**Background**

A university team builds one rover a year for an international rover contest. It is a remote-controlled, wheeled exploration rover with an arm and gripper. The operator sees the site only on video. The tasks are crossing rough ground, collecting objects and working switches on a panel.

**Goals**

- Handle 5 kg at 1,000 mm from the arm's shoulder.
- Pick objects off the ground ahead of the wheels, and work on a panel 1 m up.
- Meet the panel squarely even when the rover itself stands tilted, and turn knobs.
- Grip objects up to 90 mm wide.
- Drive at 0.5 m/s on level ground, turn on the spot, and climb a 20 degree slope.
- Keep every wheel on the ground with one wheel 300 mm above the others.
- Stand safely on a 10 degree slope with 5 kg at full reach in any direction.
- Show the operator the gripper's fingers, and a second view whose direction can be set by hand.
- Run for 2 h on one charge at a mean draw of 270 W, with 24 V class equipment.

**Constraints**

- Volume: one a year, built and serviced by the team.
- Mass ready to run: 50 kg at most, by the contest's rules.
- Transport space: 1,250 mm long and 950 mm wide, with the arm drawn in.
- Clearance under the body between the wheels: at least 200 mm.
- A red stop button must cut all drive power. After a stop the arm may not sink, the gripper may not drop its load, and the rover must stand still on a 20 degree slope.
- Site: outdoors, sand and dust, short showers.

---

### What the loads come to

The mass budget is 48.9 kg, or 53.9 kg with the payload. The limit is 50 kg without it, so any layout that adds more than 1.1 kg is out.

A 20 degree slope asks 53.9 × 9.81 × sin 20° = 181 N of drive. With the arm out over one corner, the opposite wheel is about to lift when the loaded one carries half the weight, 264 N. For the rocker's pivot I take the whole 529 N on one side.

At full reach 5 kg hangs 1.15 m from the shoulder: 5 × 9.81 × 1.15 = 56 N m. The arm's own mass brings that to an estimated 105 N m.

### Keeping four wheels on rough ground

A rigid four-wheeled frame lifts a wheel as soon as another stands on a stone. Six wheels on rockers and bogies would climb better, but two more tyres and motors alone weigh 2 × (1.15 + 0.88) = 4.1 kg. I take four wheels on two rigid rockers, which swing on one cross axle.

A bar under the frame couples the rockers through two ball-jointed links, so the frame takes their mean pitch. One wheel 300 mm up on a wheelbase of 863 mm turns the rockers asin(300/863) = 20 degrees apart. Each may swing about 25 degrees before the bar meets its rubber buffers. An estimated 150 N m in the coupling puts 150/0.11 = 1.4 kN into a link, whose rod ends are rated at 10 kN.

The wheels' middles stand 780 mm apart across the rover. With the arm out over a corner, a wheel lifts once the centre of mass passes the line from the middle of one side of the wheels' rectangle to the middle of the next. That line lies 432 × 390/√(432² + 390²) = 289 mm from the rover's middle. With the wheels 704 mm apart it would lie at 273 mm, and a wheel would lift on a slope of about 11 degrees. With the centre of mass an estimated 0.4 m up, the 16 mm gained add 0.016/0.4 = 0.04 to the slope's tangent: atan(0.194 + 0.04) = 13 degrees.

With 529 N on one side, the 22.2 mm axle bends at its block by 529 × 0.232 = 123 N m, or 114 MPa. A threefold shock would pass the yield of 6061-T6, so the axle is of 7075-T6.

### Steering without steering joints

Four steering motors of 0.56 kg would use up the mass margin before any bearing is added. The rover skids round instead. The price is torque: turning on the spot needs an estimated 17 N m a wheel, against 12 N m rated and 30 N m peak. Such turns must be short. With the wheels 704 mm apart it would be 17 × 780/704 = 19 N m, and a longer wheelbase would add to it, so the stance is wide rather than long.

Each wheel motor lies in a tube through the rim. Two 60 x 78 x 10 bearings on that tube stand on either side of the tyre's middle and carry the wheel. The shaft drives the outer cap by a key, so the gearbox sees torque alone. At 40 rpm a 265 mm tyre runs at 0.55 m/s.

A spring brake behind each motor holds 15 N m at the wheel as soon as its current stops. Its closed cap also covers the motor's rear end, whose vents would let showers in.

### Six axes, all of which hold without power

The rover may stand tilted any way, so the arm must set three positions and three angles.

**Shoulder and elbow.** A geared motor on the shoulder would need a 9:1 stage behind 12 N m, and a brake. A linear actuator of 2,000 N locks by its lead screw.

- Shoulder: the lever is 105 mm with the arm low, where the load is greatest, giving 210 N m. It shrinks to 32 mm with the arm leant back.
- Elbow: the lever falls to 63 mm when folded. That leaves 126 N m against an estimated 51 N m needed. The controller stops the elbow there by the actuator's potentiometer, 55 degrees down from the pose drawn. At 58 degrees the fingers of a hanging hand would strike the shoulder's actuator. With the shoulder about 15 degrees further forward they would strike it at 55 too, so the operator must swing the hand out before lowering the shoulder. The controller doesn't bar this yet, and must, as video may not show it.
- The price is speed: at 8 mm/s the shoulder turns only 4 degrees a second with the arm low.

**Base.** A belt would also need a brake. A one-start worm on a 75-tooth nylon wheel holds by itself. Even if it has run dry and passes only 29% of the work, it gives 2.4 × 75 × 0.29 = 52 N m. A 20 degree slope needs an estimated 33 N m. The centres stand 0.4 mm wide, because nylon swells with damp, so backlash varies with the weather.

**Wrist.** The payload loads roll or pitch with 5 × 9.81 × 0.36 = 18 N m, and the hand brings that to an estimated 20. Two braked 12 N m motors drive case-hardened gears:

- roll: 12 × 50/18 × 0.97 = 32 N m
- pitch: 12 × 62/18 × 0.97² = 39 N m

A third, smaller motor turns the gripper with 4.5 N m. It has a brake too, as its gearbox's friction alone may let a load beside the axis turn the hand.

### Fingers that stay parallel

Two links a side carry each finger. The servo's 2 N m passes a 12 to 90 gear pair, then splits over two 70 mm links: 14.5/0.14 = 104 N a finger. At a friction of 0.5 that holds 104 N, twice the payload's weight. The fingers open 105 mm.

### One rover a year decides the processes

No piece can repay a mould or die.

- **Frame and rockers:** 38.1 x 2.4 mm square tube of 6061-T6, sawn, drilled, welded and coated. Wherever a bolt crosses a tube, a sleeve is welded in so that the walls don't crush. Small vents link the closed hollows.
- **Arm and wrist plates:** laser-cut 6061-T6, with bearing seats bored afterwards. The lugs, forearm plates and wrist cheeks, which stand on edge, get machined feet and dowels.
- **Rims, spacers and housings:** turned aluminium. Joint axles are stainless steel, the worm C45.
- **Gripper, covers and worm bearers:** PA12 printed in powder, with brass inserts and reamed pivots.

The main bought parts are motors, actuators, servo, bearings, foam-filled tyres, equipment case, battery, drivers, computer, radio and cameras.

### Leads across moving joints

Wheel leads run inside the rocker tubes. A 12 mm loom with an in-line plug feeds a driver board on the upper arm, so few cores cross the base. The loom has 570 mm between plug and clip, which stand up to 556 mm apart. The 14 mm to spare must also cover its bends at both ends. That isn't shown, so its length has to be worked out with its bending radius. It must be clipped exactly.

The leads of the hand's motor and the servo pass through the hollow roll axis; the pitch motor's lead bows round the outside. Camera leads take a chain round the forearm, which stands nearly wound up, so roll runs from −240 to +60 degrees. One camera sits on the gripper's back and looks along the fingers. The other sits on a ball-segment hose that is bent by hand.

### Order of building and service

1. Weld and coat the frame and rockers.
2. Fit axle, rockers, differential and wheels.
3. Bolt on the case with its tray.
4. Fit deck, base bearing, worm drive and turntable.
5. Add upper arm, forearm, wrist and hand.
6. Wire it, and connect the battery last.

A wheel comes off with its motor by five radial M4 screws, once the motor's lead is unplugged. The arm's loom parts at its plug.

### Verdict on the brief

- **5 kg at 1,000 mm:** met; the tips reach 1,175 mm, and every arm drive covers its load. The hand's roll does so only while the payload's centre lies within 4.5/49 = 0.09 m of its axis.
- **Ground and 1 m panel:** met; the tips pass ground level ahead of the tyres, at 860 mm from the rover's middle against 564, and a level hand reaches 1.2 m up.
- **Square to the panel, knobs:** met with six axes; roll's 300 and pitch's 215 degrees let the hand lean to any side.
- **90 mm objects:** met, 105 mm.
- **0.5 m/s:** met at the pack's nominal 22.2 V, with 0.555 × 22.2/24 = 0.51 m/s; missed by that sum below 21.6 V, unless the motors outrun their rating under level ground's light load. If tests don't show that, they need a faster gearing.
- **Turning on the spot:** met within peak torque only, 17 N m of 30. How long the motors bear (17/12)² = 2 times their rated heat has to be worked out.
- **20 degree climb:** met for torque, 181/4 × 0.1325 = 6.0 N m a wheel against 12. The arm must be drawn in first. Grip takes a friction of tan 20° = 0.36, to be tested on sand.
- **One wheel 300 mm up:** met, 20 of about 50 degrees. This is contact; driving up a sheer 300 mm face is not promised.
- **10 degree slope at full reach:** to be tested; a wheel should lift at about 13 degrees over a corner.
- **Two views:** met, by the cameras on the gripper and the hose.
- **2 h:** met until the pack has lost 9% of its charge. Cells of 3 Ah, ten abreast, give 22.2 × 30 = 666 Wh, or 666/(270 + 31) = 2.21 h with the seven brakes of wheels, wrist and hand held open at 0.2 A each. Cells of 2.5 Ah would give only 555/301 = 1.84 h.
- **50 kg:** to be tested on the scales; 48.9 kg is an estimate without the gripper's new motor and the covers that this list asks for, and the finished rover may use up the 1.1 kg margin.
- **1,250 x 950 mm:** met, 1,128 x 932 mm.
- **200 mm clearance:** met, about 260 mm under the lowest cable.
- **Stop, drive power:** missed. A contactor opens the supply of the wheels and the arm, but the gripper's servo is left on, as it has to hold its load. A self-locking worm gear motor behind the contactor must replace it. Where it fits on the gripper, and what its weight does to the wrist, has to be worked out.
- **Stop, arm and load:** to be tested. Worm, lead screws and the brakes of wrist and hand hold, and the gripper's servo stays powered. A flat battery frees the grip, which will hold once its own drive locks.
- **Stop, standing still on 20 degrees:** met. Relays short the wheel motors, but by themselves they would let the rover creep at up to 5 cm/s, so the wheels' spring brakes close too. The two lower wheels may have to hold alone, which takes 181/2 × 0.1325 = 12.0 N m each against the brake's 15.
- **Dust:** to be tested; the rolling bearings and the case are sealed, but the worm, the wrist's pitch gears and the gripper's gears run open. If sand wears them, they need covers.
- **Showers:** missed. The arm's driver board and the forearm's terminal strip stand bare, so both need covers. How their many leads pass in without letting water follow has to be worked out. The arm's motors, actuators, servo, cameras and plug are specified without a rating against rain, and need one or a cover too.

The gripper's worm gear motor and this protection against rain are not in the model that follows. I hold back its release for the gripper's motor; the protection must be in place before it works outdoors.

design.py (build123d, millimetres) builds the pieces and their assembly, and ends with product, the parts list, where each made piece names the folder of its shop programs. Its other words: bodies: what moves as one, the first standing still; joins: how the copies of a body hold; joints: a tree, each at 0 in the pose drawn; stops: copies that meet at the end of a range; loops: pins that close a linkage; couples: gears, screws, belts and cables; rolls: how it runs on the floor; cables: drawn only; order: each copy with the way it comes from, and how far; show: about six seconds of the product at work; along: threaded on before the wire is fixed; yearly: how many are made in a year; spec: the ratings, loads, sizes and flows of such a product; drives: what moves each axis; tools: tool points with their payload; tolerances: datums, sizes and fits that matter, by piece. Part 1 of 4:

FILE: design.py
from contextlib import contextmanager
from functools import cache
from math import acos, asin, atan, atan2, cos, degrees, hypot, pi, radians, sin, sqrt, tan

from build123d import *


# The rover's own axes: x forward, y left, z up, from the middle of the rocker axle.

# ---- Stock and threads
TUBE, TUBE_WALL, TUBE_R = 38.1, 2.4, 3
T2, T3, T6, T8, T10, T13 = 1.52, 3.04, 6.35, 7.94, 9.53, 12.7  # plate gauges
PITCH = {3: 0.5, 4: 0.7, 5: 0.8, 6: 1, 8: 1.25}
CORE = {3: 2.5, 4: 3.3, 5: 4.2, 6: 5, 8: 6.8}
CLEAR = {3: 3.4, 4: 4.5, 5: 5.5, 6: 6.6, 8: 9}
SINK = {3: 6.72, 4: 8.96, 8: 17.92}  # ISO 10642 heads
EDGE = 0.5  # lead-in on turned edges, seats and reamed holes
AXLE_FIT, SHAFT_BORE, PIN_FIT = 12, 10.02, 10.02  # reamed: for the joints' axles, the 42 mm motors' shafts, the actuators' m6 pins
TIGHT, EASY = {4: 3.98, 6: 5.98}, {4: 4.03, 6: 6.03}  # reamed for a dowel that is pressed in, and for one that slides or turns
END_WASHER = (6.4, 17, 3)  # DIN 7349: it bridges an axle's hole
FOOT_DOWEL = (4, 12)  # two locate each plate that stands on its edge
# Bore, outside, width, inner ring's outside
BEARINGS = {"6000": (10, 26, 8, 15.1), "6803": (17, 26, 5, 19.9), "6903": (17, 30, 7, 21.2), "6005": (25, 47, 12, 32),
            "6204": (20, 47, 14, 28.6), "6812": (60, 78, 10, 66), "2008": (20, 36, 8, 27.2)}
SEATS = {size: round(outside - (0.024 if outside > 30 else 0.014), 3) for size, (_, outside, *_) in BEARINGS.items()} | {"2008": 36.01}  # M7; H7 for the split ring
SENSOR_L, SENSOR_GAP, MAGNET, MAGNET_HOLE = 35, 1.5, (6, 3), 6.1  # an M6 Hall sensor meets a north pole at one end of its axis's range, a south pole at the other
SLEEVES = {5: (9.525, 9.6), 6: (11.112, 11.2), 8: (14.287, 14.5), 12: (22.225, 22.5)}  # welded through a tube wherever a screw or pin crosses it: bar, hole

# ---- The pose
ROCK, BASE_YAW, FOREARM_RISE, HAND_PITCH, HAND_ROLL = 14.5, -4.8, 24, -112, 44
BASE_RANGE, PITCH_RANGE, HAND_RANGE = (-150, 150), (-115, 100), (-180, 180)
ROLL_RANGE = (-240, 60)  # the forearm's chain stands nearly wound up, and unwinds to the negative side

# ---- Frame
FRAME_TOP, FRAME_FRONT, FRAME_REAR, FRAME_W = -52, 303, -300, 336
FRAME_Z, FRAME_UNDER = FRAME_TOP - TUBE / 2, FRAME_TOP - TUBE
RAIL_Y, CROSS_L = (FRAME_W - TUBE) / 2, FRAME_W - 2 * TUBE
VENT_D = 3.5  # vents behind the butt joints link the frame's hollows, which breathe and drain under the end rails
AXLE_D, BLOCK_BORE, BLOCK_T, BLOCK_W, BLOCK_R, BLOCK_BOLT = 22.225, 22.3, 19.05, 64, 20, 20

# ---- Rockers
ROCKER_Y, BEAM_Z, KNEE_X, LEG_SPLAY, LEG_L, LEG_REACH = 306, -66, 290, 33, 198, 260
MITRE = (90 - LEG_SPLAY) / 2
APEX_IN, APEX_OUT = ROCKER_Y - TUBE / 2 - T10, ROCKER_Y + TUBE / 2 + T10
APEX_R, APEX_WAIST, APEX_TIP_R, DRUM_D = 43, -58, 13, 68
APEX_CLAMPS, APEX_BOLTS = [(0, -40), (0, -92)], [(-24, BEAM_Z), (24, BEAM_Z)]
LEAD_X, LEAD_D = 70, 12  # the wheel leads leave the beam here
ROCK_LIMIT, THRUST_RING = 25, 2

# ---- Differential
LEVER, BAR_X, BAR_W, BUSH_FLANGE, BALL_W, WASHER_8 = 110, -140, 26, 3, 12, 1.6
BUSH_BORE, BUSH_D, BUSH_L, BUSH_RIM = 16, 22, 16, 28
BUSH_PLAY = 0.7  # end play: the welded sleeve's face may lie 0.5 inside the rail's
BAR_MIDDLE_W, BAR_TAPER = 46, 120  # the bar widens towards its pivot
BAR_TOP = FRAME_UNDER - BUSH_FLANGE
LINK_Y, LINK_Z = APEX_IN - WASHER_8 - BALL_W / 2, BAR_TOP - T10 - WASHER_8 - BALL_W / 2
LINK_L = hypot(BAR_X, LINK_Z + LEVER)
BUFFER_D, BUFFER_H = 20, 20

# ---- Wheels: z runs outward from the leg's outer face
TYRE_R, TYRE_W, BEAD_R, BEAD_W, TYRE_Z = 132.5, 88, 50, 55, 65  # 4.10/3.50-4
SEAT_R, RIM_W = 50.8, 53  # a 4 inch rim: its knurled seats stretch the beads, and its flanges squeeze them
CROWN_R, TREAD_H, TREAD_N, LUG_N = 120, 1.5, 32, 60
RIM_R, RIM_T = 68, 10.5
RIM_IN, RIM_SPLIT = TYRE_Z - RIM_W / 2 - RIM_T, TYRE_Z + RIM_W / 2
RIM_OUT = RIM_SPLIT + RIM_T
CARRIER_R, CARRIER_L, CARRIER_BOLTS, CARRIER_SCREWS = 41, 160, (90, 140), (60, 120, 180, 240, 300)
NUT_BAR_SCREW = sum(CARRIER_BOLTS) / 2  # keeps the nut bar in the leg while the carrier is off
SLEEVE_R, SLEEVE_REAR, MOTOR_FACE, SLEEVE_END_T = 30, -12, 106, 5
RIM_PCD, CAP_PCD, CAP_HOLE_PCD, CAP_T, CAP_END = 89, 110, 62, 6, 137

# ---- Planetary gear motors: diameter, gearbox, can diameter, can, encoder, boss, its height, screws' circle, screw, shaft, its length
WHEEL_MOTOR = (45, 51, 44, 67, 26, 28, 3, 36, 4, 12, CAP_END - MOTOR_FACE)  # no encoder: a spring brake in a closed cap takes its place
BASE_MOTOR = (42, 40, 38, 66, 14, 22, 2, 35, 4, 10, 25)
WRIST_MOTOR = (42, 52, 35.8, 50, 20, 22, 2, 35, 4, 10, 25)  # a spring brake lies under the encoder's cap
HAND_MOTOR = (32, 46, 28, 48, 20, 16, 2, 26, 3, 8, 32)  # with a spring brake like the wrist's
# DIN 6885 on 12, 10 and 8. Keys: width, height, length, depth in the shaft; keyways in the hubs: width, reach from the axis
WHEEL_KEY, MOTOR_KEY, HAND_KEY = (4, 4, 22, 2.5), (3, 3, 20, 1.8), (2, 2, 20, 1.2)
WHEEL_KEYWAY, MOTOR_KEYWAY, HAND_KEYWAY = (4, 7.8), (3, 6.4), (2, 5)
SHAFT_KEYS = {12: ("Wheel key", WHEEL_KEY), 10: ("Motor key", MOTOR_KEY), 8: ("Hand key", HAND_KEY)}

# ---- Turntable and worm drive: about the base axis
BASE_X, DECK_L, DECK_W, DECK_RAIL_Y, DECK_BOLT_X = 190, 170, 188, 75, (-45, 55)
DECK_TOP, HOUSING_PCD, HOUSING_TOP, HOUSING_FOOT, HOUSING_T = FRAME_TOP + T6, 82, -26, -88, 8
TABLE_Z, TABLE_R, TABLE_PCD, TABLE_TAIL = -16, 105, 54, -122
TABLE_TOP = TABLE_Z + T10
WORM_MODULE, WORM_TEETH, WORM_PITCH_R, WORM_Z, WORM_FACE, GUARD_T = 2, 75, 11, -112, 22, 6
WORM_HELIX = degrees(asin(WORM_MODULE / 2 / WORM_PITCH_R))  # 5 degrees: it locks itself
WORM_LEAD = pi * WORM_MODULE / cos(radians(WORM_HELIX))
WHEEL_PITCH_R = WORM_TEETH * WORM_LEAD / (2 * pi)
WORM_SWELL = 0.4  # the centres stand this much wider, as the nylon wheel grows with damp and heat
WORM_X = BASE_X - WHEEL_PITCH_R - WORM_PITCH_R - WORM_SWELL
WORM_HALF, WORM_ROOT_W, WORM_LEFT, WORM_RIGHT, WORM_END, MOUNT_END = 23, 1.6, 40, -56, 61, 87
WORM_BLOCK_W, WORM_BLOCK_L, WORM_BLOCK_FOOT, COUPLING_AT, COUPLING_PIN = 36, 36, 19, 48.5, 55
MOUNT_BOLTS, WORM_BLOCK_BOLTS = (56, 76), (-72, -85)
BASE_SENSOR, BASE_SENSOR_GAP = (59, 157.5), 6.5  # radius and angle on the deck; the screw heads under the turntable pass over it
DECK_RAIL_L = FRAME_FRONT - TUBE - WORM_X - TUBE / 2
DECK_RAIL_X = WORM_X + (TUBE + DECK_RAIL_L) / 2
SPINDLE_D, SPINDLE_END = 25, WORM_Z - WORM_FACE / 2
BASE_KEY, BASE_KEY_Z = (8, 7, 32, 4), -105.5  # DIN 6885: width, height, length, depth in the shaft; two, as the wheel is nylon

SHOULDER, ELBOW = (-75, 45), (82, 500)
LIFT_FOOT, LIFT_EYE, BEND_FOOT = (27, 20), (-150, 290), (-150, 345)  # actuator pins
ARM_HALF, SIDE_GAP, FORK_PLAY = 47, 1, 0.1
ARM_IN = ARM_HALF - T6
LUG_OUT = ARM_IN - SIDE_GAP
LUG_IN = LUG_OUT - T10
ARM_OUTLINE = [(-37, 8, 36), (-33, 190, 300), (-12, 335, 250), (58, 442, 200), (128, 496, 32), (78, 548, 32), (2, 498, 40), (-72, 425, 150),
               (-176, 368, 30), (-188, 282, 40), (-138, 190, 150), (-116, 100, 150), (-113, 8, 36)]
ARM_STANDOFFS = [(-168, 318), (-18, 366), (22, 432)]  # the middle one stands below the swing of the elbow actuator's motor
ARM_SLOTS = [((8, 455), (-38, 398)), ((-78, 345), (-78, 225)), ((-112, 350), (-112, 240))]  # plain slots
LUG_BOLT, LUG_PIN, FOOT_BOLT, FOOT_PIN = 20, 10, 10, 17
STROKE, RETRACTED, EYE_W, PIN_D = 125, 230, 20, 10
ARM_BOARD, ARM_BOARD_AT, ARM_BOARD_HOLES = (90, 110), (-72, 140), (60, 100)
BOARD_T, BOARD_HOLE, PILLAR, VOLTS = 1.6, 3.2, 8, 22.2
REEL_R, REEL_T, REEL_SCREWS = 43, 16, [(-22, -10), (-8, -23)]
LOOM_CLIPS, CLIP_T, CLIP_REACH = {12: (-54, 368, 127), 10: (-86, 376, 114)}, 1.2, 13  # on the right plate, by the loom's diameter: place and heading
LEFT_CLIP_TURN = 100  # the left plate's clip takes the rear one of these holes, and is swung so far round its screw
ELBOW_CHAIN_R, ELBOW_CHAIN_ARC, CHAIN_SCREWS = 51.2, (84, 216), [(3, 28), (-35, -38)]

# ---- Forearm and wrist: x runs from the elbow to the wrist
FOREARM_L, FOREARM_H, TAIL, TAIL_ANGLE, FOREARM_BOLT, FOREARM_PIN = 345, 32, 82, 128, 20, 10
TAIL_EYE = (TAIL * cos(radians(TAIL_ANGLE)), TAIL * sin(radians(TAIL_ANGLE)))
ROLL_R, ROLL_BACK, SHELL_L, SHELL_WALL, SHELL_PCD, SPACER_D = 65, 150, 40, 3, 116, 8
ROLLER_D, ROLLER_W, ROLLER_OUT_PCD, ROLLER_IN_PCD, REGISTER = 70, 12, 57, 28, 1.5  # bolted crossed roller bearing 20 x 70 x 12
ROLL_FRONT = ROLL_BACK + T8 + SHELL_L
ROLLER_X = ROLL_FRONT + T8 - REGISTER
DISC_X = ROLLER_X + ROLLER_W + 1
DISC_TOP = DISC_X + T6
MODULE, BACKLASH, PINION_TEETH, ROLL_TEETH, IDLER_TEETH, PITCH_TEETH = 1.25, 0.1, 18, 50, 32, 62
PINION_FACE, ROLL_FACE, PITCH_FACE, IDLER_FACE, ROLL_GEAR_L, ROLL_DISH = 10.5, 10, 10, 9.5, 17.5, 3
ROLL_SENSOR, PITCH_SENSOR, HAND_SENSOR = (47.5, 172), (23, 180), (25, 0)  # radius and angle about their axes
ROLL_OFFSET = MODULE * (PINION_TEETH + ROLL_TEETH) / 2
IDLER_X = -MODULE * (IDLER_TEETH + PITCH_TEETH) / 2
PITCH_MOTOR_X = IDLER_X - MODULE * (IDLER_TEETH + PINION_TEETH) / 2
HAND_HALF = 42
HAND_IN = HAND_HALF - T6
CHEEK_OUT = HAND_IN - SIDE_GAP
CHEEK_IN = CHEEK_OUT - T8
CHEEK_L, CHEEK_R, CHEEK_H, CHEEK_BOLT, CHEEK_PIN, CHEEK_SEAT = FOREARM_L - DISC_TOP, 31, 36, 26, 16, 5.5
GUARD_GAP, GUARD_R, GUARD_POSTS, GUARD_PIN = 18, 41, [(-78, 28), (-78, -28), (-110, 0)], (-95, 27)
LOOP_FOOT, CHAIN_W, CHAIN_H, CHAIN_PITCH, CHAIN_FLANGE = (80, 24), 33, 15, 11, 3  # the forearm's cable chain, and where it is screwed on
CHAIN_END_R, CHAIN_END_TURN, CHAIN_END_SCREWS = 80, 45, [(57, -7), (57, 7)]  # its other end, on the roll disc
CHAIN_PATH = [(LOOP_FOOT[0], 63, -188), (81, 71, -150), (87, 80, -115), (99, 85, -82), (118, 86, -50), (143, 85, -18), (171, 83, 13), (196, 81, 37)]  # x, radius, angle
ROLL_BORE, STRIP, STRIP_AT, STRIP_BOLT = 14, (50, 14, 16), (0, 44), 21  # for the wrist's leads
SNAP_BUSHES = {"Snap bush": 11, "Long snap bush": 18}  # they line that bore

# ---- Hand and gripper: x runs from the wrist axis to the fingertips
HAND_R, HAND_W, CROSS_X, CROSS_BOLT, PITCH_GEAR_PCD, GEAR_RECESS = 33, 72, 138, 16, 50, 6.5
HAND_L = CROSS_X + T10 + T13
STALK_X, STALK_BOLT, STALK_FOOT = 95, 17, 54
GRIP_X, GRIP_BLOCK_L, GRIP_NECK, GRIP_GAP, GRIP_T, GRIP_PITCH, GRIP_FLANGE = 185, 30, 31, 14, 5, (28, 14), 4
GRIP_BOLTS = [(x, y) for x in (193, 208) for y in (-22, 22)]
GEAR_PIVOT, LINK_PIVOT, GRIP_LINK, GRIP_SHUT, GRIP_OPEN = (250, 15), (238, 38), 70, 4, 55
GRIP_SLOTS = [(x, 0) for x in (198, 216, 234)] + [(274, y) for y in (-18, 0, 18)]
GRIP_MODULE, GRIP_TEETH, SECTOR_TEETH, SERVO_TEETH, GRIP_FACE, GRIP_GEAR_PCD = 1, 30, 90, 12, 7.5, 18
GEAR_TURNS, SECTOR_TURN, SECTOR_HALF, SERVO_ANGLE = {1: -120, -1: 126}, 100, 33, 70  # from each link to the middle of its working teeth; from the right pivot to the servo
LINK_T, LINK_W, LINK_HUB_R, LINK_FOOT, LINK_PLAY, JOURNAL, BOSS_D = 8, 11, 14, -11.5, 0.3, (6, 35), 11
SECTOR_TOP, SERVO_OFFSET = LINK_T / 2 + T8, GRIP_MODULE * (SECTOR_TEETH + SERVO_TEETH) / 2
PIVOT_D, FINGER_PIVOT_L, LINK_PIVOT_L, PIVOT_THREAD = 4, 25, 40, 7  # shoulder screws
FINGER_T, FINGER_END, PAD_T, PAD_L = FINGER_PIVOT_L, 384, 1.5, 48
TOE_IN = 1  # the pads meet at their tips first, and lie flat once the pivots' play is taken up
SERVO_SKEW, SERVO_CASE, SERVO_AXIS, SERVO_HOLES, SERVO_Z, SERVO_FOOT, SERVO_HUB_D = 40, (40.4, 20), 10.1, (49.5, 10), 24.5, 7.5, 14  # standard servo
GRIP_CAMERA, CAMERA_BOLT = (283, 0), 10
HOSE_PATH = [(0, 0, 0), (0, 0, 14), (1, -16, 48), (-1, -42, 72), (-1, -73, 90), (2, -94, 110), (4, -102, 127)]  # from the stalk's foot
HOSE_BEADS, STALK_TURN, BRACKET_REACH, CAMERA_W = 10, 36, 26, 32

# ---- Case, and what it holds
CASE_X, CASE_L, CASE_W, CASE_WALL, CASE_FOOT, CASE_SEAM, CASE_TOP = -233, 346, 452, 4, 7, 76, 124
CASE_FLOOR = FRAME_TOP + CASE_FOOT
TRAY_Z = CASE_FLOOR + CASE_WALL + CASE_FOOT
TRAY_TOP, TRAY_LEDGE = TRAY_Z + T3, 7
RAIL_FEET, TRAY_FEET = [(FRAME_REAR + TUBE / 2, y) for y in (-120, 120)], [(-382, y) for y in (-92, 92)]  # self-adhesive, under the case and under the tray
BATTERY, BATTERY_X, STRAP_W, STRAP_FOOT, STRAP_LIP, STRAP_R = (115, 190, 70), -150, 50, 22, 16, 2
BATTERY_PAD, STRAP_H = 3, BATTERY[2] + 2  # the strap squeezes the foam by a third
STRAP_BOLT = BATTERY[1] / 2 + T2 + STRAP_FOOT - 7
POWER_BOARD, POWER_BOARD_AT, POWER_BOARD_HOLES = (90, 130), (-275, 0), (80, 120)
# Where each cable lands on its board
POWER_TAPS = {"minus": (-33, -29.6), "plus": (-33, -22.4), "contactor": (-24.6, 0), "drive": (-17.4, 0), "driver 1": (-11, 50), "driver 2": (13, -50), "driver 3": (-11, -50),
              "arm": (13, 50), "converter": (-28, 38), "radio": (-38, 38), "coil": (-32, 50), "signal": (36, 36), "video": (36, 12)}
ARM_TAPS = {"supply": (10, 45), "wrist": (-14, 31), "elbow": (22, 31), "shoulder": (40, -4), "servo": (40, -17), "cameras": (-39, -8)}
# Place on the tray, size, pitch of the screws
MODULES = {"Wheel driver": ([(-270, 150), (-270, -150), (-355, -150)], (62, 85, 24), (54, 77)), "Computer": ([(-355, 150)], (66, 95, 30), (58, 87)),
           "Converter": ([(-140, 187)], (74, 44, 26), (66, 0)), "Radio": ([(-140, -187)], (96, 44, 28), (88, 0)),
           "Contactor": ([(-360, 0)], (40, 66, 52), (0, 56)), "Main fuse": ([(-360, -68)], (62, 26, 22), (54, 0)),
           "Brake relays": ([(-360, 68)], (62, 58, 24), (54, 50)), "Video grabber": ([(-140, -142)], (70, 34, 16), (62, 0))}
# Where each cable lands along the brake relays' terminal block
RELAY_TAPS = {"coil": -15, "right driver": -11, "right rear wheel": -6, "right front wheel": -1.5, "left front wheel": 3, "left rear wheel": 7.5, "left driver": 13}
LEAD_ARCHES = {"left front wheel": (-305, 90, 26), "left rear wheel": (-300, 100, 22), "right front wheel": (-318, 10, 76), "right rear wheel": (-290, 0, 62)}
GLAND_Y, LEAD_GLANDS, TOP_GLAND, LIFT_GLAND = 112, (-16, 10), 42, (82, 54)
GASKET_W, GASKET_T, GASKET_GAP = {12: 2, 20: 2, 22: 3.5}, 1, 0.8  # each seal is squeezed by a fifth
O_RING, O_RING_SEAT, FLOOR_RING, FLOOR_RING_SEAT = (6, 2), (9.2, 2.6), (9, 2), (13, 1.6)  # on a screw's shank, and on the case's floor
STOP_AT, SWITCH_AT, SWITCH_DEPTH = (0, 44), (-80, 46), 47  # on the rear wall


# ---- Geometry of the differential
def lever_ball(side, rock):
    return Vector(LEVER * sin(radians(rock)), side * LINK_Y, -LEVER * cos(radians(rock)))


def bar_ball(side, swing):
    return Vector(BAR_X - side * LINK_Y * sin(radians(swing)), side * LINK_Y * cos(radians(swing)), LINK_Z)


def root(error, low=-40.0, high=40.0):
    for _ in range(40):
        middle = (low + high) / 2
        low, high = (middle, high) if (error(middle) > 0) == (error(low) > 0) else (low, middle)
    return low


def bar_swing(rock):
    """The bar's angle when the right rocker is turned nose up by rock."""
    return root(lambda swing: (lever_ball(-1, rock) - bar_ball(-1, swing)).length - LINK_L)


def left_rock(rock):
    ball = bar_ball(1, bar_swing(rock))
    return root(lambda left: (lever_ball(1, left) - ball).length - LINK_L)


BAR_LIMIT, ROCK_LIMITS = bar_swing(ROCK_LIMIT), (left_rock(ROCK_LIMIT), ROCK_LIMIT)
BUFFER_X = RAIL_Y * tan(radians(BAR_LIMIT)) + (BAR_W + BUFFER_D) / 2 / cos(radians(BAR_LIMIT))
BUFFERS = [(BAR_X + a * BUFFER_X, b * RAIL_Y) for a in (1, -1) for b in (1, -1)]


# ---- Features
UP, DOWN = (Align.CENTER, Align.CENTER, Align.MIN), (Align.CENTER, Align.CENTER, Align.MAX)
X, Y, Z = Vector(1, 0, 0), Vector(0, 1, 0), Vector(0, 0, 1)


def at(x, y, z, way=Z, across=None):
    """A place whose z points along way."""
    return Plane((x, y, z), x_dir=across, z_dir=way).location


MIDDLE = [(0, 0)]


def at_all(points, z=0, way=Z):
    return [at(x, y, z, way) for x, y in points]


def polar(radius, angle):
    return (radius * cos(radians(angle)), radius * sin(radians(angle)))


def magnet_places(sensor, limits):
    """On the link that turns, so that each comes under the sensor at its limit."""
    return [polar(sensor[0], sensor[1] - limit) for limit in limits]


def ring(pcd, count, start=0):
    return [polar(pcd / 2, start + 360 * k / count) for k in range(count)]


def mirrored(point):
    return (point[0], -point[1], *point[2:])


def corners(pitch, centre=(0, 0)):
    return sorted({(centre[0] + a * pitch[0] / 2, centre[1] + b * pitch[1] / 2) for a in (1, -1) for b in (1, -1)})


def rounded(points):
    """A face from corners (x, y) or (x, y, radius)."""
    ends = []
    for k, (x, y, *radius) in enumerate(points):
        corner = Vector(x, y)
        back, ahead = ((Vector(points[j][:2]) - corner).normalized() for j in (k - 1, (k + 1) % len(points)))
        half = radians(back.get_angle(ahead)) / 2
        run = radius[0] / tan(half) if radius else 0
        crown = corner + (back + ahead).normalized() * (radius[0] / sin(half) - radius[0]) if radius else None
        ends.append((corner + back * run, crown, corner + ahead * run))
    edges = []
    for (start, crown, end), following in zip(ends, ends[1:] + ends[:1]):
        edges += [Edge.make_three_point_arc(start, crown, end)] if crown else []
        edges += [Edge.make_line(end, following[0])]
    face = Face(Wire(edges))
    return face if face.normal_at().Z > 0 else -face


def belt(*circles):
    """The outline that a cord takes round circles (x, y, radius), given anticlockwise."""
    normals = [atan2(b[1] - a[1], b[0] - a[0]) - acos((a[2] - b[2]) / hypot(b[0] - a[0], b[1] - a[1])) for a, b in zip(circles, circles[1:] + circles[:1])]
    rim = lambda circle, angle: Vector(circle[0] + circle[2] * cos(angle), circle[1] + circle[2] * sin(angle))
    edges = []
    for k, circle in enumerate(circles):
        start, end = normals[k - 1], normals[k]
        edges.append(Edge.make_three_point_arc(rim(circle, start), rim(circle, start + (end - start) % (2 * pi) / 2), rim(circle, end)))
        edges.append(Edge.make_line(rim(circle, end), rim(circles[(k + 1) % len(circles)], end)))
    return Face(Wire(edges))


def broken(profile):
    """A turned profile of (radius, z); a third number chamfers that corner."""
    points = []
    for k, (r, z, *size) in enumerate(profile):
        for j in (k - 1, (k + 1) % len(profile)) if size else ():
            step = (Vector(profile[j][:2]) - Vector(r, z)).normalized() * size[0]
            points.append((r + step.X, z + step.Y))
        points += [] if size else [(r, z)]
    return points


def turned(profile):
    revolve(Plane.XZ * rounded(broken(profile)), Axis.Z)


def sleeve(bore, outside, length, edge=0.3):
    return [(bore / 2, 0, edge), (outside / 2, 0, edge), (outside / 2, length, edge), (bore / 2, length, edge)]


def drilled(d, depth, places):
    with Locations(*places):
        Cylinder(d / 2, depth, align=DOWN, mode=Mode.SUBTRACT)


def through(d, points, z=200):
    drilled(d, 2 * z, [(x, y, z) for x, y in points])


def tapped(d, depth, places):
    """Blind threads, drilled three pitches deeper."""
    deep = depth + 3 * PITCH[d]
    with BuildPart() as hole:
        turned([(0, 0), (d / 2, 0), (d / 2, -depth), (CORE[d] / 2, -depth), (CORE[d] / 2, -deep), (0, -deep - 0.3 * CORE[d])])
    with Locations(*places):
        add(hole.part, mode=Mode.SUBTRACT)


def fitted(d, depth, places, blind=False):
    """Bored or reamed holes with a lead-in; a blind one ends in the drill's point."""
    with BuildPart() as hole:
        turned([(0, 0), (d / 2 + EDGE, 0), (d / 2, -EDGE), (d / 2, -depth), (0, -depth - 0.3 * d * blind)])
    with Locations(*places):
        add(hole.part, mode=Mode.SUBTRACT)


def for_foot_dowels(places):
    fitted(EASY[FOOT_DOWEL[0]], FOOT_DOWEL[1] / 2 + 2, places, blind=True)


def for_magnets(points):
    fitted(MAGNET_HOLE, MAGNET[1], at_all(points, way=-Z), blind=True)


def grooved(d, low, high):
    revolve(Plane.XZ * rounded([(d / 2, low), (d, low), (d, high), (d / 2, high)]), Axis.Z, mode=Mode.SUBTRACT)


def keyway(size, low, high):
    block((0, size[1]), (-size[0] / 2, size[0] / 2), (low, high), Mode.SUBTRACT)


def for_inserts(d, depth, places):
    drilled(d + 1, depth, places)


def countersunk(d, points, z):
    through(CLEAR[d], points)
    with Locations(*[(x, y, z) for x, y in points]):
        Cone(0, SINK[d] / 2, SINK[d] / 2, align=DOWN, mode=Mode.SUBTRACT)


def slot(start, end, width):
    extrude(Pos(0, 0, -1) * belt((*start, width / 2), (*end, width / 2)), 30, mode=Mode.SUBTRACT)


def block(x, y, z, mode=Mode.ADD):
    """A box between limits."""
    with Locations((sum(x) / 2, sum(y) / 2, sum(z) / 2)):
        Box(abs(x[1] - x[0]), abs(y[1] - y[0]), abs(z[1] - z[0]), mode=mode)


def post(d, low, high, points=((0, 0),), mode=Mode.ADD):
    with Locations(*[(x, y, low) for x, y in points]):
        Cylinder(d / 2, high - low, align=UP, mode=mode)


def teeth(module, count, backlash, helix=0):
    """An involute wheel's outline, 20 degrees, with a tooth on x."""
    pitch = module * count / 2 / cos(radians(helix))
    pressure = atan(tan(radians(20)) / cos(radians(helix)))
    base, tip, foot = pitch * cos(pressure), pitch + module, pitch - 1.25 * module
    involute = lambda angle: tan(angle) - angle
    half = lambda r: pi / 2 / count - backlash / 2 / pitch + involute(pressure) - involute(acos(min(base / r, 1)))
    low = max(base, foot)
    edges = []
    for k in range(count):
        spot = lambda r, side, tooth=k: Vector(r * cos(2 * pi * tooth / count + side * half(r)), r * sin(2 * pi * tooth / count + side * half(r)))
        rising = [Edge.make_line(spot(foot, -1), spot(low, -1))] if low > foot else []
        falling = [Edge.make_line(spot(low, 1), spot(foot, 1))] if low > foot else []
        edges += [*rising, Edge.make_three_point_arc(spot(low, -1), spot(pitch, -1), spot(tip, -1)), Edge.make_line(spot(tip, -1), spot(tip, 1)),
                  Edge.make_three_point_arc(spot(tip, 1), spot(pitch, 1), spot(low, 1)), *falling, Edge.make_line(spot(foot, 1), spot(foot, -1, k + 1))]
    return Face(Wire(edges))


def cut_teeth(count, low, high, module):
    extrude(Pos(0, 0, low) * (Face(Wire.make_circle(module * count)) - teeth(module, count, BACKLASH)), high - low, dir=Z, mode=Mode.SUBTRACT)


def spur(profile, count, low, high, module=MODULE):
    """A turned blank, with teeth cut from low to high."""
    turned(profile)
    cut_teeth(count, low, high, module)


def tip_r(count, module=MODULE):
    return module * (count + 2) / 2


def square_tube(length, start=0, end=0):
    """Along x about the origin; a mitre moves its end by tan(angle) x y."""
    with BuildSketch(Plane.YZ) as section:
        RectangleRounded(TUBE, TUBE, TUBE_R)
        RectangleRounded(TUBE - 2 * TUBE_WALL, TUBE - 2 * TUBE_WALL, TUBE_R - TUBE_WALL, mode=Mode.SUBTRACT)
    extrude(section.sketch, length / 2 + TUBE, both=True)
    for side, angle in ((-1, start), (1, end)):
        split(bisect_by=Plane((side * length / 2, 0, 0), z_dir=Vector(-1, tan(radians(angle)), 0) * side))


# ---- Frame and rockers
SIDE_RAIL_L, FRAME_X = FRAME_FRONT - FRAME_REAR - TUBE, (FRAME_FRONT + FRAME_REAR) / 2


def make_side_rail():
    with BuildPart() as rail:
        square_tube(SIDE_RAIL_L, -45, 45)
        through(SLEEVES[8][1], [(x - FRAME_X, 0) for x in (-BLOCK_BOLT, BLOCK_BOLT)])
        through(SLEEVES[6][1], [(x - FRAME_X, 0) for x, y in BUFFERS if y > 0])
        drilled(VENT_D, 2 * TUBE_WALL, [at(x - FRAME_X, -TUBE / 2, 0, -Y) for x in (BAR_X, WORM_X)])
    return rail.part


def make_end_rail():
    with BuildPart() as rail:
        square_tube(FRAME_W - TUBE, -45, 45)
        drilled(VENT_D, 2 * TUBE_WALL, [at(0, 0, -TUBE / 2, -Z)])
    return rail.part


def make_worm_rail():
    with BuildPart() as rail:
        square_tube(CROSS_L)
        through(SLEEVES[5][1], [(y, 0) for y in MOUNT_BOLTS + WORM_BLOCK_BOLTS])
        drilled(VENT_D, 2 * TUBE_WALL, [at(y, -TUBE / 2, 0, -Y) for y in (-DECK_RAIL_Y, DECK_RAIL_Y)])
    return rail.part


def make_bar_rail():
    with BuildPart() as rail:
        square_tube(CROSS_L)
        through(SLEEVES[12][1], MIDDLE)
    return rail.part


def make_deck_rail():
    with BuildPart() as rail:
        square_tube(DECK_RAIL_L)
        through(SLEEVES[6][1], [(BASE_X + x - DECK_RAIL_X, 0) for x in DECK_BOLT_X])
    return rail.part


def make_rocker_beam():
    with BuildPart() as beam:
        square_tube(2 * KNEE_X, -MITRE, MITRE)
        through(SLEEVES[6][1], [(x, 0) for x, _ in APEX_BOLTS])
        drilled(LEAD_D, 2 * TUBE_WALL, [at(x, -TUBE / 2, 0, -Y) for x in (-LEAD_X, LEAD_X)])
    return beam.part


def make_leg(hand):
    """The knee is at -x; the wheel carrier lies on the face that hand gives along z."""
    with BuildPart() as leg:
        square_tube(LEG_L, -MITRE)
        drilled(CLEAR[8], 2 * TUBE_WALL, [at(LEG_REACH - LEG_L / 2 - x, 0, hand * TUBE / 2, Z * hand) for x in CARRIER_BOLTS])
        drilled(CLEAR[4], 2 * TUBE_WALL, [at(LEG_REACH - LEG_L / 2 - NUT_BAR_SCREW, 0, hand * TUBE / 2, Z * hand)])
    return leg.part


def make_leg_a():
    return make_leg(-1)


def make_leg_b():
    return make_leg(1)


def crush_sleeve(d):
    return sleeve(CLEAR[d], SLEEVES[d][0], TUBE)


def make_small_sleeve():
    return make_turned(crush_sleeve(5))


def make_medium_sleeve():
    return make_turned(crush_sleeve(6))


def make_large_sleeve():
    return make_turned(crush_sleeve(8))


PIVOT_SLEEVE = sleeve(AXLE_FIT, SLEEVES[12][0], TUBE)


def make_pivot_sleeve():
    return make_turned(PIVOT_SLEEVE)


def make_nut_bar():
    with BuildPart() as bar:
        extrude(belt(*[(x, 0, 9) for x in CARRIER_BOLTS]), T8)
        through(8, [(x, 0) for x in CARRIER_BOLTS])
        through(4, [(NUT_BAR_SCREW, 0)])
    return bar.part


AXLE_STEP = APEX_IN - THRUST_RING
AXLE = [(0, -APEX_OUT), (10, -APEX_OUT, EDGE), (10, -AXLE_STEP), (AXLE_D / 2, -AXLE_STEP), (AXLE_D / 2, AXLE_STEP), (10, AXLE_STEP), (10, APEX_OUT, EDGE), (0, APEX_OUT)]


def make_rocker_axle():
    with BuildPart() as axle:
        turned(AXLE)
        tapped(8, 20, [at(0, 0, side * APEX_OUT, Z * side) for side in (1, -1)])
    return axle.part


def make_axle_block():
    with BuildPart() as pillow:
        extrude(rounded([(-BLOCK_W / 2, FRAME_TOP), (BLOCK_W / 2, FRAME_TOP), (BLOCK_W / 2, -25, 20), (BLOCK_R - 4, BLOCK_R, 12), (4 - BLOCK_R, BLOCK_R, 12), (-BLOCK_W / 2, -25, 20)]), BLOCK_T)
        tapped(8, 19, [at(x, FRAME_TOP, BLOCK_T / 2, -Y) for x in (-BLOCK_BOLT, BLOCK_BOLT)])
        drilled(6, BLOCK_R, [at(0, BLOCK_R, BLOCK_T / 2, Y)])
        through(BLOCK_BORE, [(0, 0)])
    return pillow.part


def apex_plate(tip, clamp_d, bolt_d):
    extrude(belt((0, 0, APEX_R), (8 - APEX_R, APEX_WAIST, 8), (0, tip, APEX_TIP_R), (APEX_R - 8, APEX_WAIST, 8)), T10)
    fitted(SEATS["6204"], T10, at_all(MIDDLE, T10))
    through(clamp_d, APEX_CLAMPS)
    through(bolt_d, APEX_BOLTS)


def make_outer_apex_plate():
    with BuildPart() as plate:
        apex_plate(APEX_CLAMPS[1][1], CLEAR[6], 6)
    return plate.part


def make_inner_apex_plate():
    with BuildPart() as plate:
        apex_plate(-LEVER, 6, CLEAR[6])
        through(8, [(0, -LEVER)])
    return plate.part


APEX_SEAT, APEX_BORE = BEARINGS["6204"][2] - T10, BEARINGS["6204"][1] / 2 + 0.015  # the drum slides onto the bearings, which stand out of the plates
APEX_DRUM = [(APEX_BORE, 0, EDGE), (DRUM_D / 2, 0, EDGE), (DRUM_D / 2, TUBE, EDGE), (APEX_BORE, TUBE, EDGE), (APEX_BORE, TUBE - APEX_SEAT), (20.5, TUBE - APEX_SEAT),
             (20.5, APEX_SEAT), (APEX_BORE, APEX_SEAT)]


def make_apex_drum():
    with BuildPart() as drum:
        turned(APEX_DRUM)
    return drum.part


def make_differential_bar():
    with BuildPart() as bar:
        with BuildSketch():
            add(belt((0, -LINK_Y, BAR_W / 2), (0, LINK_Y, BAR_W / 2)))
            add(rounded([(side * x, side * y, *r) for side in (1, -1) for x, y, *r in ((BAR_W / 2, -BAR_TAPER), (BAR_MIDDLE_W / 2, 0, 100), (BAR_W / 2, BAR_TAPER))]))
        extrude(amount=T10)
        fitted(BUSH_D, T10, at_all(MIDDLE, T10))
        through(8, [(0, -LINK_Y), (0, LINK_Y)])
    return bar.part


def headed_axle(length):
    """12 across, with its head below z = 0."""
    return [(0, -4), (13, -4, 1), (13, 0), (5.985, 0), (5.985, length, EDGE), (0, length)]


def make_axle(profile):
    with BuildPart() as axle:
        turned(profile)
        tapped(6, 16, [(0, 0, profile[-1][1])])
    return axle.part


# The shank is short, so that the end screw draws the journal's shoulder against the sleeve in the rail
BAR_JOURNAL = BUSH_L + BUSH_PLAY
BAR_PIN_L = BAR_JOURNAL + TUBE - 0.5
BAR_PIN = [(0, -4), (13, -4, 1), (13, 0), (BUSH_BORE / 2 - 0.015, 0), (BUSH_BORE / 2 - 0.015, BAR_JOURNAL, 0.3), (5.99, BAR_JOURNAL), (5.99, BAR_PIN_L, EDGE), (0, BAR_PIN_L)]


def make_bar_pin():
    return make_axle(BAR_PIN)


# ---- Wheels
def make_wheel_carrier():
    with BuildPart() as carrier:
        with BuildSketch() as outline:
            Circle(CARRIER_R)
            add(rounded([(0, -TUBE / 2), (CARRIER_L, -TUBE / 2, 8), (CARRIER_L, TUBE / 2, 8), (0, TUBE / 2)]))
            fillet([v for v in outline.vertices() if 0 < v.X < CARRIER_R], 25)
        extrude(amount=T10)
        drilled(CLEAR[4], CARRIER_R - SLEEVE_R + 1, [Rot(0, 0, a) * at(CARRIER_R, 0, T10 / 2, X) for a in CARRIER_SCREWS])
        fitted(2 * SLEEVE_R, T10, at_all(MIDDLE, T10))
        through(10, [(NUT_BAR_SCREW, 0)])
        through(CLEAR[8], [(x, 0) for x in CARRIER_BOLTS])
    return carrier.part


SLEEVE_END, CLIP_GROOVE = MOTOR_FACE + SLEEVE_END_T, (57, 2.15)  # DIN 471 60 x 2
JOURNAL_R, TUBE_WAIST = SLEEVE_R - 0.01, (56, RIM_IN + 12, RIM_SPLIT - 12)  # g6 under the bearings, and free between them
MOTOR_TUBE = [(24, SLEEVE_REAR, EDGE), (SLEEVE_R - 0.02, SLEEVE_REAR, 2), (SLEEVE_R - 0.02, T10), (36, T10), (36, RIM_IN - 6), (CARRIER_R, RIM_IN - 6, EDGE),
              (CARRIER_R, RIM_IN - 2, EDGE), (32.5, RIM_IN - 2), (32.5, RIM_IN), (JOURNAL_R, RIM_IN), (JOURNAL_R, SLEEVE_END, 1),
              (WHEEL_MOTOR[5] / 2 + 0.05, SLEEVE_END), (WHEEL_MOTOR[5] / 2 + 0.05, MOTOR_FACE), (24, MOTOR_FACE)]


def make_motor_tube():
    with BuildPart() as tube:
        turned(MOTOR_TUBE)
        grooved(CLIP_GROOVE[0], RIM_SPLIT, RIM_SPLIT + CLIP_GROOVE[1])
        grooved(*TUBE_WAIST)
        drilled(CLEAR[4], SLEEVE_END_T, [(x, y, SLEEVE_END) for x, y in ring(WHEEL_MOTOR[7], 4, 45)])
        drilled(4, 9, [Rot(0, 0, a) * at(SLEEVE_R, 0, T10 / 2, X) for a in CARRIER_SCREWS])
    return tube.part


RIM_BORE, RIM_WELL = SEATS["6812"] / 2, (82, RIM_IN + RIM_T + 12, RIM_SPLIT - 17)  # the well lies between the beads
RIM = [(RIM_BORE, RIM_IN, EDGE), (RIM_R, RIM_IN, 2), (RIM_R, RIM_IN + RIM_T, 1), (SEAT_R, RIM_IN + RIM_T), (SEAT_R, RIM_SPLIT, 1), (RIM_BORE, RIM_SPLIT, EDGE),
       (RIM_BORE, RIM_SPLIT - 10), (37, RIM_SPLIT - 10), (37, RIM_IN + 10), (RIM_BORE, RIM_IN + 10)]


def make_rim():
    with BuildPart() as rim:
        turned(RIM)
        grooved(*RIM_WELL)
        tapped(4, 12, [(x, y, RIM_SPLIT) for x, y in ring(RIM_PCD, 6)])
    return rim.part


RIM_SPACER = sleeve(60.3, 65, RIM_SPLIT - RIM_IN - 2 * BEARINGS["6812"][2])


def make_rim_spacer():
    return make_turned(RIM_SPACER)


RIM_FLANGE = [(37, 0, EDGE), (RIM_R, 0, 1), (RIM_R, RIM_T, 2), (37, RIM_T, EDGE)]


def make_rim_flange():
    with BuildPart() as flange:
        turned(RIM_FLANGE)
        countersunk(4, ring(RIM_PCD, 6), RIM_T)
        through(5, ring(CAP_PCD, 8, 22.5))
    return flange.part


CAP_HUB, CAP_FACE, CAP_ROOF, CAP_HUB_R, CAP_ROOM_R = SLEEVE_END + 2, CAP_END - 7, CAP_END - 11, 12, 40
HUB_CAP = [(CAP_ROOM_R, RIM_OUT, EDGE), (63, RIM_OUT, EDGE), (63, RIM_OUT + CAP_T, 1.5), (46, RIM_OUT + CAP_T), (43, CAP_FACE, 1.5), (CAP_HUB_R, CAP_FACE), (CAP_HUB_R, CAP_END, 2),
           (6, CAP_END), (6, CAP_HUB, EDGE), (CAP_ROOM_R, CAP_HUB)]


def make_hub_cap():
    with BuildPart() as cap:
        turned(HUB_CAP)
        through(CLEAR[5], ring(CAP_PCD, 8, 22.5))
        through(7, ring(CAP_HOLE_PCD, 8))
        keyway(WHEEL_KEYWAY, CAP_HUB, CAP_END)
        with BuildSketch(Plane.XY.offset(CAP_HUB)):  # hollow round the hub
            Circle(CAP_ROOM_R)
            Circle(CAP_HUB_R, mode=Mode.SUBTRACT)
        extrude(amount=CAP_ROOF - CAP_HUB, mode=Mode.SUBTRACT)
    return cap.part


# ---- Turntable
DECK_BOLTS = [(x, y) for x in DECK_BOLT_X for y in (-DECK_RAIL_Y, DECK_RAIL_Y)]


def make_deck():
    with BuildPart() as deck:
        with BuildSketch():
            with Locations((FRAME_FRONT - 8 - DECK_L / 2 - BASE_X, 0)):
                RectangleRounded(DECK_L, DECK_W, 10)
        extrude(amount=T6)
        through(62.4, [(0, 0)])
        through(5, ring(HOUSING_PCD, 6))
        through(CLEAR[6], DECK_BOLTS)
        through(6, [polar(*BASE_SENSOR)])
    return deck.part


BASE_BORE = SEATS["6005"] / 2
BASE_HOUSING = [(BASE_BORE, HOUSING_FOOT, EDGE), (31, HOUSING_FOOT, 1), (31, DECK_TOP), (54, DECK_TOP, EDGE), (54, DECK_TOP + HOUSING_T, 1), (34, DECK_TOP + HOUSING_T),
                (34, HOUSING_TOP, 1), (BASE_BORE, HOUSING_TOP, EDGE), (BASE_BORE, HOUSING_TOP - 12), (21, HOUSING_TOP - 12), (21, HOUSING_FOOT + 12), (BASE_BORE, HOUSING_FOOT + 12)]


def make_base_housing():
    with BuildPart() as housing:
        turned(BASE_HOUSING)
        through(CLEAR[5], ring(HOUSING_PCD, 6))
    return housing.part


BASE_SPACER = sleeve(25.2, 31, HOUSING_TOP - HOUSING_FOOT - 2 * BEARINGS["6005"][2])


def make_base_spacer():
    return make_turned(BASE_SPACER)


KEY_PLACES = [at(side * (SPINDLE_D / 2 - BASE_KEY[3]), 0, BASE_KEY_Z, X * side, Y) for side in (1, -1)]
SPINDLE = [(0, SPINDLE_END), (SPINDLE_D / 2, SPINDLE_END, 1), (SPINDLE_D / 2, HOUSING_TOP), (15.5, HOUSING_TOP), (15.5, HOUSING_TOP + 2), (34.5, HOUSING_TOP + 2, EDGE),
           (34.5, TABLE_Z, EDGE), (12.3, TABLE_Z), (12.3, TABLE_Z + 6, EDGE), (0, TABLE_Z + 6)]


def key_outline(key):
    return belt(*[(0, side * (key[2] - key[0]) / 2, key[0] / 2) for side in (-1, 1)])


def make_base_spindle():
    with BuildPart() as spindle:
        turned(SPINDLE)
        through(6, ring(TABLE_PCD, 6))
        tapped(8, 16, [at(0, 0, SPINDLE_END, -Z)])
        for place in KEY_PLACES:
            extrude(place * key_outline(BASE_KEY), BASE_KEY[1], mode=Mode.SUBTRACT)
    return spindle.part


WHEEL_TIP_R, WHEEL_HUB_TOP, BASE_KEYWAY = WHEEL_PITCH_R + WORM_MODULE, HOUSING_FOOT - WORM_Z, (8, 15.8)
WORM_WHEEL = [(12.5, -WORM_FACE / 2, EDGE), (WHEEL_TIP_R, -WORM_FACE / 2), (WHEEL_TIP_R, WORM_FACE / 2), (50, WORM_FACE / 2), (50, WHEEL_HUB_TOP - 3, 1),
              (17.5, WHEEL_HUB_TOP - 3), (17.5, WHEEL_HUB_TOP), (12.5, WHEEL_HUB_TOP, EDGE)]


def make_worm_wheel():
    twist = degrees(WORM_FACE / 2 * tan(radians(WORM_HELIX)) / WHEEL_PITCH_R)
    outline = teeth(WORM_MODULE, WORM_TEETH, BACKLASH, WORM_HELIX)
    with BuildPart() as wheel:
        loft([Pos(0, 0, side * WORM_FACE / 2) * Rot(0, 0, side * twist) * outline for side in (-1, 1)], ruled=True)
        through(60, [(0, 0)])
        turned([(min(r, 50), *rest) for r, *rest in WORM_WHEEL if (r, rest[0]) != (WHEEL_TIP_R, WORM_FACE / 2)])
        block((-BASE_KEYWAY[1], BASE_KEYWAY[1]), (-BASE_KEYWAY[0] / 2, BASE_KEYWAY[0] / 2), (-WORM_FACE, WHEEL_HUB_TOP), Mode.SUBTRACT)
    return wheel.part


WHEEL_GUARD = [(0, 0), (78, 0, EDGE), (78, GUARD_T, 1), (0, GUARD_T)]


def make_wheel_guard():
    with BuildPart() as guard:
        turned(WHEEL_GUARD)
        countersunk(8, [(0, 0)], GUARD_T)
    return guard.part


WORM_TIP_R, WORM_ROOT_R, WORM_START = WORM_PITCH_R + WORM_MODULE, WORM_PITCH_R - 1.25 * WORM_MODULE, WORM_RIGHT - BEARINGS["6000"][2]
WORM_NECK_R = 7.5
WORM_CREST = WORM_HALF - (WORM_TIP_R - WORM_NECK_R)  # both ends are chamfered at 45 degrees to under the root, so the thread runs out blunt
WORM = [(0, WORM_START), (5, WORM_START, EDGE), (5, WORM_RIGHT), (WORM_NECK_R, WORM_RIGHT), (WORM_NECK_R, -WORM_HALF), (WORM_TIP_R, -WORM_CREST),
        (WORM_TIP_R, WORM_CREST), (WORM_NECK_R, WORM_HALF), (WORM_NECK_R, WORM_LEFT), (5, WORM_LEFT), (5, WORM_END, EDGE), (0, WORM_END)]

def make_worm():
    rise = WORM_TIP_R + 0.5 - WORM_ROOT_R
    gap = Plane.XZ * rounded([(WORM_ROOT_R + r, side * (WORM_ROOT_W / 2 + r * tan(radians(20)))) for r, side in ((0, -1), (rise, -1), (rise, 1), (0, 1))])
    turn = Solid.sweep(gap, Wire([Edge.make_helix(WORM_LEAD, WORM_LEAD, WORM_PITCH_R)]), is_frenet=True)
    with BuildPart() as worm:
        turned(WORM)
        for k in range(-4, 4):
            add(Pos(0, 0, k * WORM_LEAD) * turn, mode=Mode.SUBTRACT, clean=False)
        drilled(EASY[4], 12, [at(0, 6, COUPLING_PIN, Y)])
    return worm.part


def worm_block(low, high):
    """About the worm's axis; the rail lies on the face at +y."""
    top = FRAME_UNDER - WORM_Z
    extrude(Pos(0, 0, low) * rounded([(-WORM_BLOCK_W / 2, -WORM_BLOCK_FOOT, 4), (WORM_BLOCK_W / 2, -WORM_BLOCK_FOOT, 4), (WORM_BLOCK_W / 2, top), (-WORM_BLOCK_W / 2, top)]), high - low)
    return top


def make_worm_block():
    with BuildPart() as bearer:
        top = worm_block(0, WORM_BLOCK_L)
        fitted(SEATS["6000"], BEARINGS["6000"][2], at_all(MIDDLE, way=-Z))
        post(21, 0, 10, mode=Mode.SUBTRACT)
        for_inserts(5, 14, [at(0, top, WORM_RIGHT - y, Y) for y in WORM_BLOCK_BOLTS])
    return bearer.part


def make_worm_motor_mount():
    with BuildPart() as mount:
        top = worm_block(WORM_LEFT, MOUNT_END)
        fitted(SEATS["6000"], BEARINGS["6000"][2], at_all(MIDDLE, WORM_LEFT, -Z))
        post(COUPLING_D + 2, WORM_LEFT, MOUNT_END, mode=Mode.SUBTRACT)
        post(BASE_MOTOR[5] + 0.3, MOUNT_END - 3, MOUNT_END, mode=Mode.SUBTRACT)
        through(CLEAR[4], motor_screws(BASE_MOTOR))
        for_inserts(5, top, [at(0, top, y, Y) for y in MOUNT_BOLTS])
    return mount.part


COUPLING_D, COUPLING_L = 18, 35
COUPLING = sleeve(SHAFT_BORE, COUPLING_D, COUPLING_L)


def make_coupling():
    """Pinned to the worm, and keyed to the motor."""
    with BuildPart() as coupling:
        turned(COUPLING)
        keyway(MOTOR_KEYWAY, 0, COUPLING_L)
        drilled(TIGHT[4], COUPLING_D + 2, [at(0, COUPLING_D / 2 + 1, COUPLING_PIN - COUPLING_AT, Y)])
    return coupling.part


LUG_Y = LUG_OUT - T10 / 2
LUG_BOLTS, FOOT_BOLTS = corners((2 * LUG_BOLT, 2 * LUG_Y), (SHOULDER[0], 0)), corners((2 * FOOT_BOLT, 2 * LUG_Y), (LIFT_FOOT[0], 0))
LUG_PINS = corners((2 * LUG_PIN, 2 * LUG_Y), (SHOULDER[0], 0)) + corners((2 * FOOT_PIN, 2 * LUG_Y), (LIFT_FOOT[0], 0))
BASE_MAGNETS = magnet_places(BASE_SENSOR, BASE_RANGE)


def make_turntable():
    with BuildPart() as table:
        extrude(belt((0, 0, TABLE_R), (TABLE_TAIL + 15, 35, 15), (TABLE_TAIL + 15, -35, 15)), T10)
        through(25, [(0, 0)])
        through(CLEAR[6], ring(TABLE_PCD, 6))
        through(CLEAR[5], LUG_BOLTS + FOOT_BOLTS)
        fitted(TIGHT[4], T10, at_all(LUG_PINS, T10))
        for_magnets(BASE_MAGNETS)
        through(32, [ring(148, 8, 22.5)[k] for k in (0, 1, 2, 5, 6, 7)])
    return table.part


def pivot_seat(depth=BEARINGS["6903"][2]):
    """It opens towards the middle of the joint."""
    through(26, MIDDLE)
    fitted(SEATS["6903"], depth, at_all(MIDDLE, way=-Z))


def make_shoulder_lug():
    foot = TABLE_TOP - SHOULDER[1]
    with BuildPart() as lug:
        extrude(rounded([(-LUG_BOLT - 10, foot), (LUG_BOLT + 10, foot), (23, 24, 20), (-23, 24, 20)]), T10)
        pivot_seat()
        tapped(5, 13, [at(x, foot, T10 / 2, -Y) for x in (-LUG_BOLT, LUG_BOLT)])
        for_foot_dowels([at(x, foot, T10 / 2, -Y) for x in (-LUG_PIN, LUG_PIN)])
    return lug.part


def make_actuator_lug():
    foot = TABLE_TOP - LIFT_FOOT[1]
    with BuildPart() as lug:
        extrude(rounded([(-FOOT_PIN - 8, foot), (FOOT_PIN + 8, foot), (12, 13, 11), (-12, 13, 11)]), T10)
        fitted(PIN_FIT, T10, at_all(MIDDLE, T10))
        tapped(5, 13, [at(x, foot, T10 / 2, -Y) for x in (-FOOT_BOLT, FOOT_BOLT)])
        for_foot_dowels([at(x, foot, T10 / 2, -Y) for x in (-FOOT_PIN, FOOT_PIN)])
    return lug.part


# ---- Upper arm and forearm
def from_elbow(points):
    return [(ELBOW[0] + x, ELBOW[1] + y) for x, y in points]


def clip_place(d):
    x, y, turn = LOOM_CLIPS[d]
    return Pos(x, y) * Rot(0, 0, turn)


def make_upper_arm_plate():
    with BuildPart() as plate:
        extrude(rounded(ARM_OUTLINE), T6)
        fitted(AXLE_FIT, T6, at_all([SHOULDER, ELBOW], T6))
        fitted(PIN_FIT, T6, at_all([LIFT_EYE, BEND_FOOT], T6))
        through(CLEAR[5], ARM_STANDOFFS)
        through(3, corners(ARM_BOARD_HOLES, ARM_BOARD_AT))
        through(4, from_elbow(REEL_SCREWS + CHAIN_SCREWS) + [tuple((clip_place(d) * Pos(0, CLIP_REACH)).position)[:2] for d in LOOM_CLIPS])
        for start, end in ARM_SLOTS:
            slot(start, end, 9)
    return plate.part


STANDOFF_D = 12.7
ARM_STANDOFF = [(0, 0), (STANDOFF_D / 2, 0, EDGE), (STANDOFF_D / 2, 2 * ARM_IN, EDGE), (0, 2 * ARM_IN)]


def make_arm_standoff():
    with BuildPart() as standoff:
        turned(ARM_STANDOFF)
        tapped(5, 13, [at(0, 0, 0, -Z), at(0, 0, 2 * ARM_IN)])
    return standoff.part


def pivot_spacer(d, shoulder, fork):
    """Its spigots run through both bearings, so that it is captive between them, and their ends lead the fork on."""
    spigot, end = BEARINGS["6903"][0] / 2 - 0.005, fork - FORK_PLAY
    half = [(d / 2, shoulder), (spigot, shoulder), (spigot, end, EDGE), (AXLE_FIT / 2 + 0.01, end, 0.3)]
    return [mirrored(point) for point in half[::-1]] + half


# The axles are short, so that their end screws clamp the plates on the spacer
AXLE_SHORT = 0.7
JOINT_AXLE, WRIST_AXLE = headed_axle(2 * ARM_HALF - AXLE_SHORT), headed_axle(2 * HAND_HALF + PITCH_FACE - GEAR_RECESS - AXLE_SHORT)
WRIST_SHOULDER = CHEEK_IN + CHEEK_SEAT - BEARINGS["6903"][2]
JOINT_SPACER, WRIST_SPACER = pivot_spacer(21, LUG_IN, ARM_IN), pivot_spacer(20, WRIST_SHOULDER, HAND_IN)
EYE_SIDE = EYE_W / 2 + 0.15
COLLAR_D, COLLAR_SCREW = 18.5, 10
SHORT_COLLAR, LONG_COLLAR = (sleeve(PIN_D + 0.1, COLLAR_D, half - EYE_SIDE - 0.2) for half in (LUG_IN, ARM_IN))


def make_turned(profile):
    with BuildPart() as piece:
        turned(profile)
    return piece.part


def make_joint_axle():
    return make_axle(JOINT_AXLE)


def make_wrist_axle():
    return make_axle(WRIST_AXLE)


def make_joint_spacer():
    return make_turned(JOINT_SPACER)


def make_wrist_spacer():
    return make_turned(WRIST_SPACER)


def make_collar(profile):
    """Set on an actuator's pin, between the eye and a plate, it keeps the pin in."""
    with BuildPart() as collar:
        turned(profile)
        drilled(4, COLLAR_D / 2, [at(COLLAR_D / 2, 0, COLLAR_SCREW, X)])
    return collar.part


def make_short_collar():
    return make_collar(SHORT_COLLAR)


def make_long_collar():
    return make_collar(LONG_COLLAR)


def make_forearm_plate(hand):
    with BuildPart() as plate:
        with BuildSketch() as outline:
            add(belt((0, 0, FOREARM_H), (*TAIL_EYE, 16)))
            add(rounded([(0, -FOREARM_H), (ROLL_BACK, -FOREARM_H), (ROLL_BACK, FOREARM_H), (0, FOREARM_H)]))
            fillet(min(outline.vertices(), key=lambda v: hypot(v.X - 12, v.Y - FOREARM_H)), 40)
        extrude(amount=T10)
        pivot_seat()
        fitted(PIN_FIT, T10, at_all([TAIL_EYE], T10))
        through(4, [LOOP_FOOT])
        slot((62, 0), (112, 0), 24)
        tapped(5, 16, [at(ROLL_BACK, y, T10 / 2, X) for y in (-FOREARM_BOLT, FOREARM_BOLT)])
        for_foot_dowels([at(ROLL_BACK, y, T10 / 2, X) for y in (-FOREARM_PIN, FOREARM_PIN)])
        if hand > 0:
            mirror(about=Plane.XZ, mode=Mode.REPLACE)
    return plate.part


def make_left_forearm_plate():
    return make_forearm_plate(1)


def make_right_forearm_plate():
    return make_forearm_plate(-1)


def make_chain_reel():
    with BuildPart() as reel:
        turned([(11, 0), (REEL_R, 0), (REEL_R, REEL_T, 3), (11, REEL_T, 1)])
        through(CLEAR[4], REEL_SCREWS + CHAIN_SCREWS[:1])
        drilled(8, REEL_T - 6, [(x, y, REEL_T) for x, y in REEL_SCREWS])
        mirror(about=Plane.XZ, mode=Mode.REPLACE)
    return reel.part


# ---- Forearm roll
FOREARM_BOLTS, CHEEK_BOLTS = corners((2 * LUG_Y, 2 * FOREARM_BOLT)), corners((2 * CHEEK_OUT - T8, 2 * CHEEK_BOLT))
FOREARM_PINS, CHEEK_PINS = corners((2 * LUG_Y, 2 * FOREARM_PIN)), corners((2 * CHEEK_OUT - T8, 2 * CHEEK_PIN))
SHELL_BOLTS, DUST_BOLTS = ring(SHELL_PCD, 6), ring(SHELL_PCD, 3, 90)
DRUM_PINS, ROLL_MOTOR = ring(100, 2, 20), (0, -ROLL_OFFSET)  # two long dowels fix the gears' centres
ROLL_MAGNETS = magnet_places(ROLL_SENSOR, ROLL_RANGE)


def motor_screws(motor, centre=(0, 0)):
    return [(centre[0] + x, centre[1] + y) for x, y in ring(motor[7], 4, 45)]
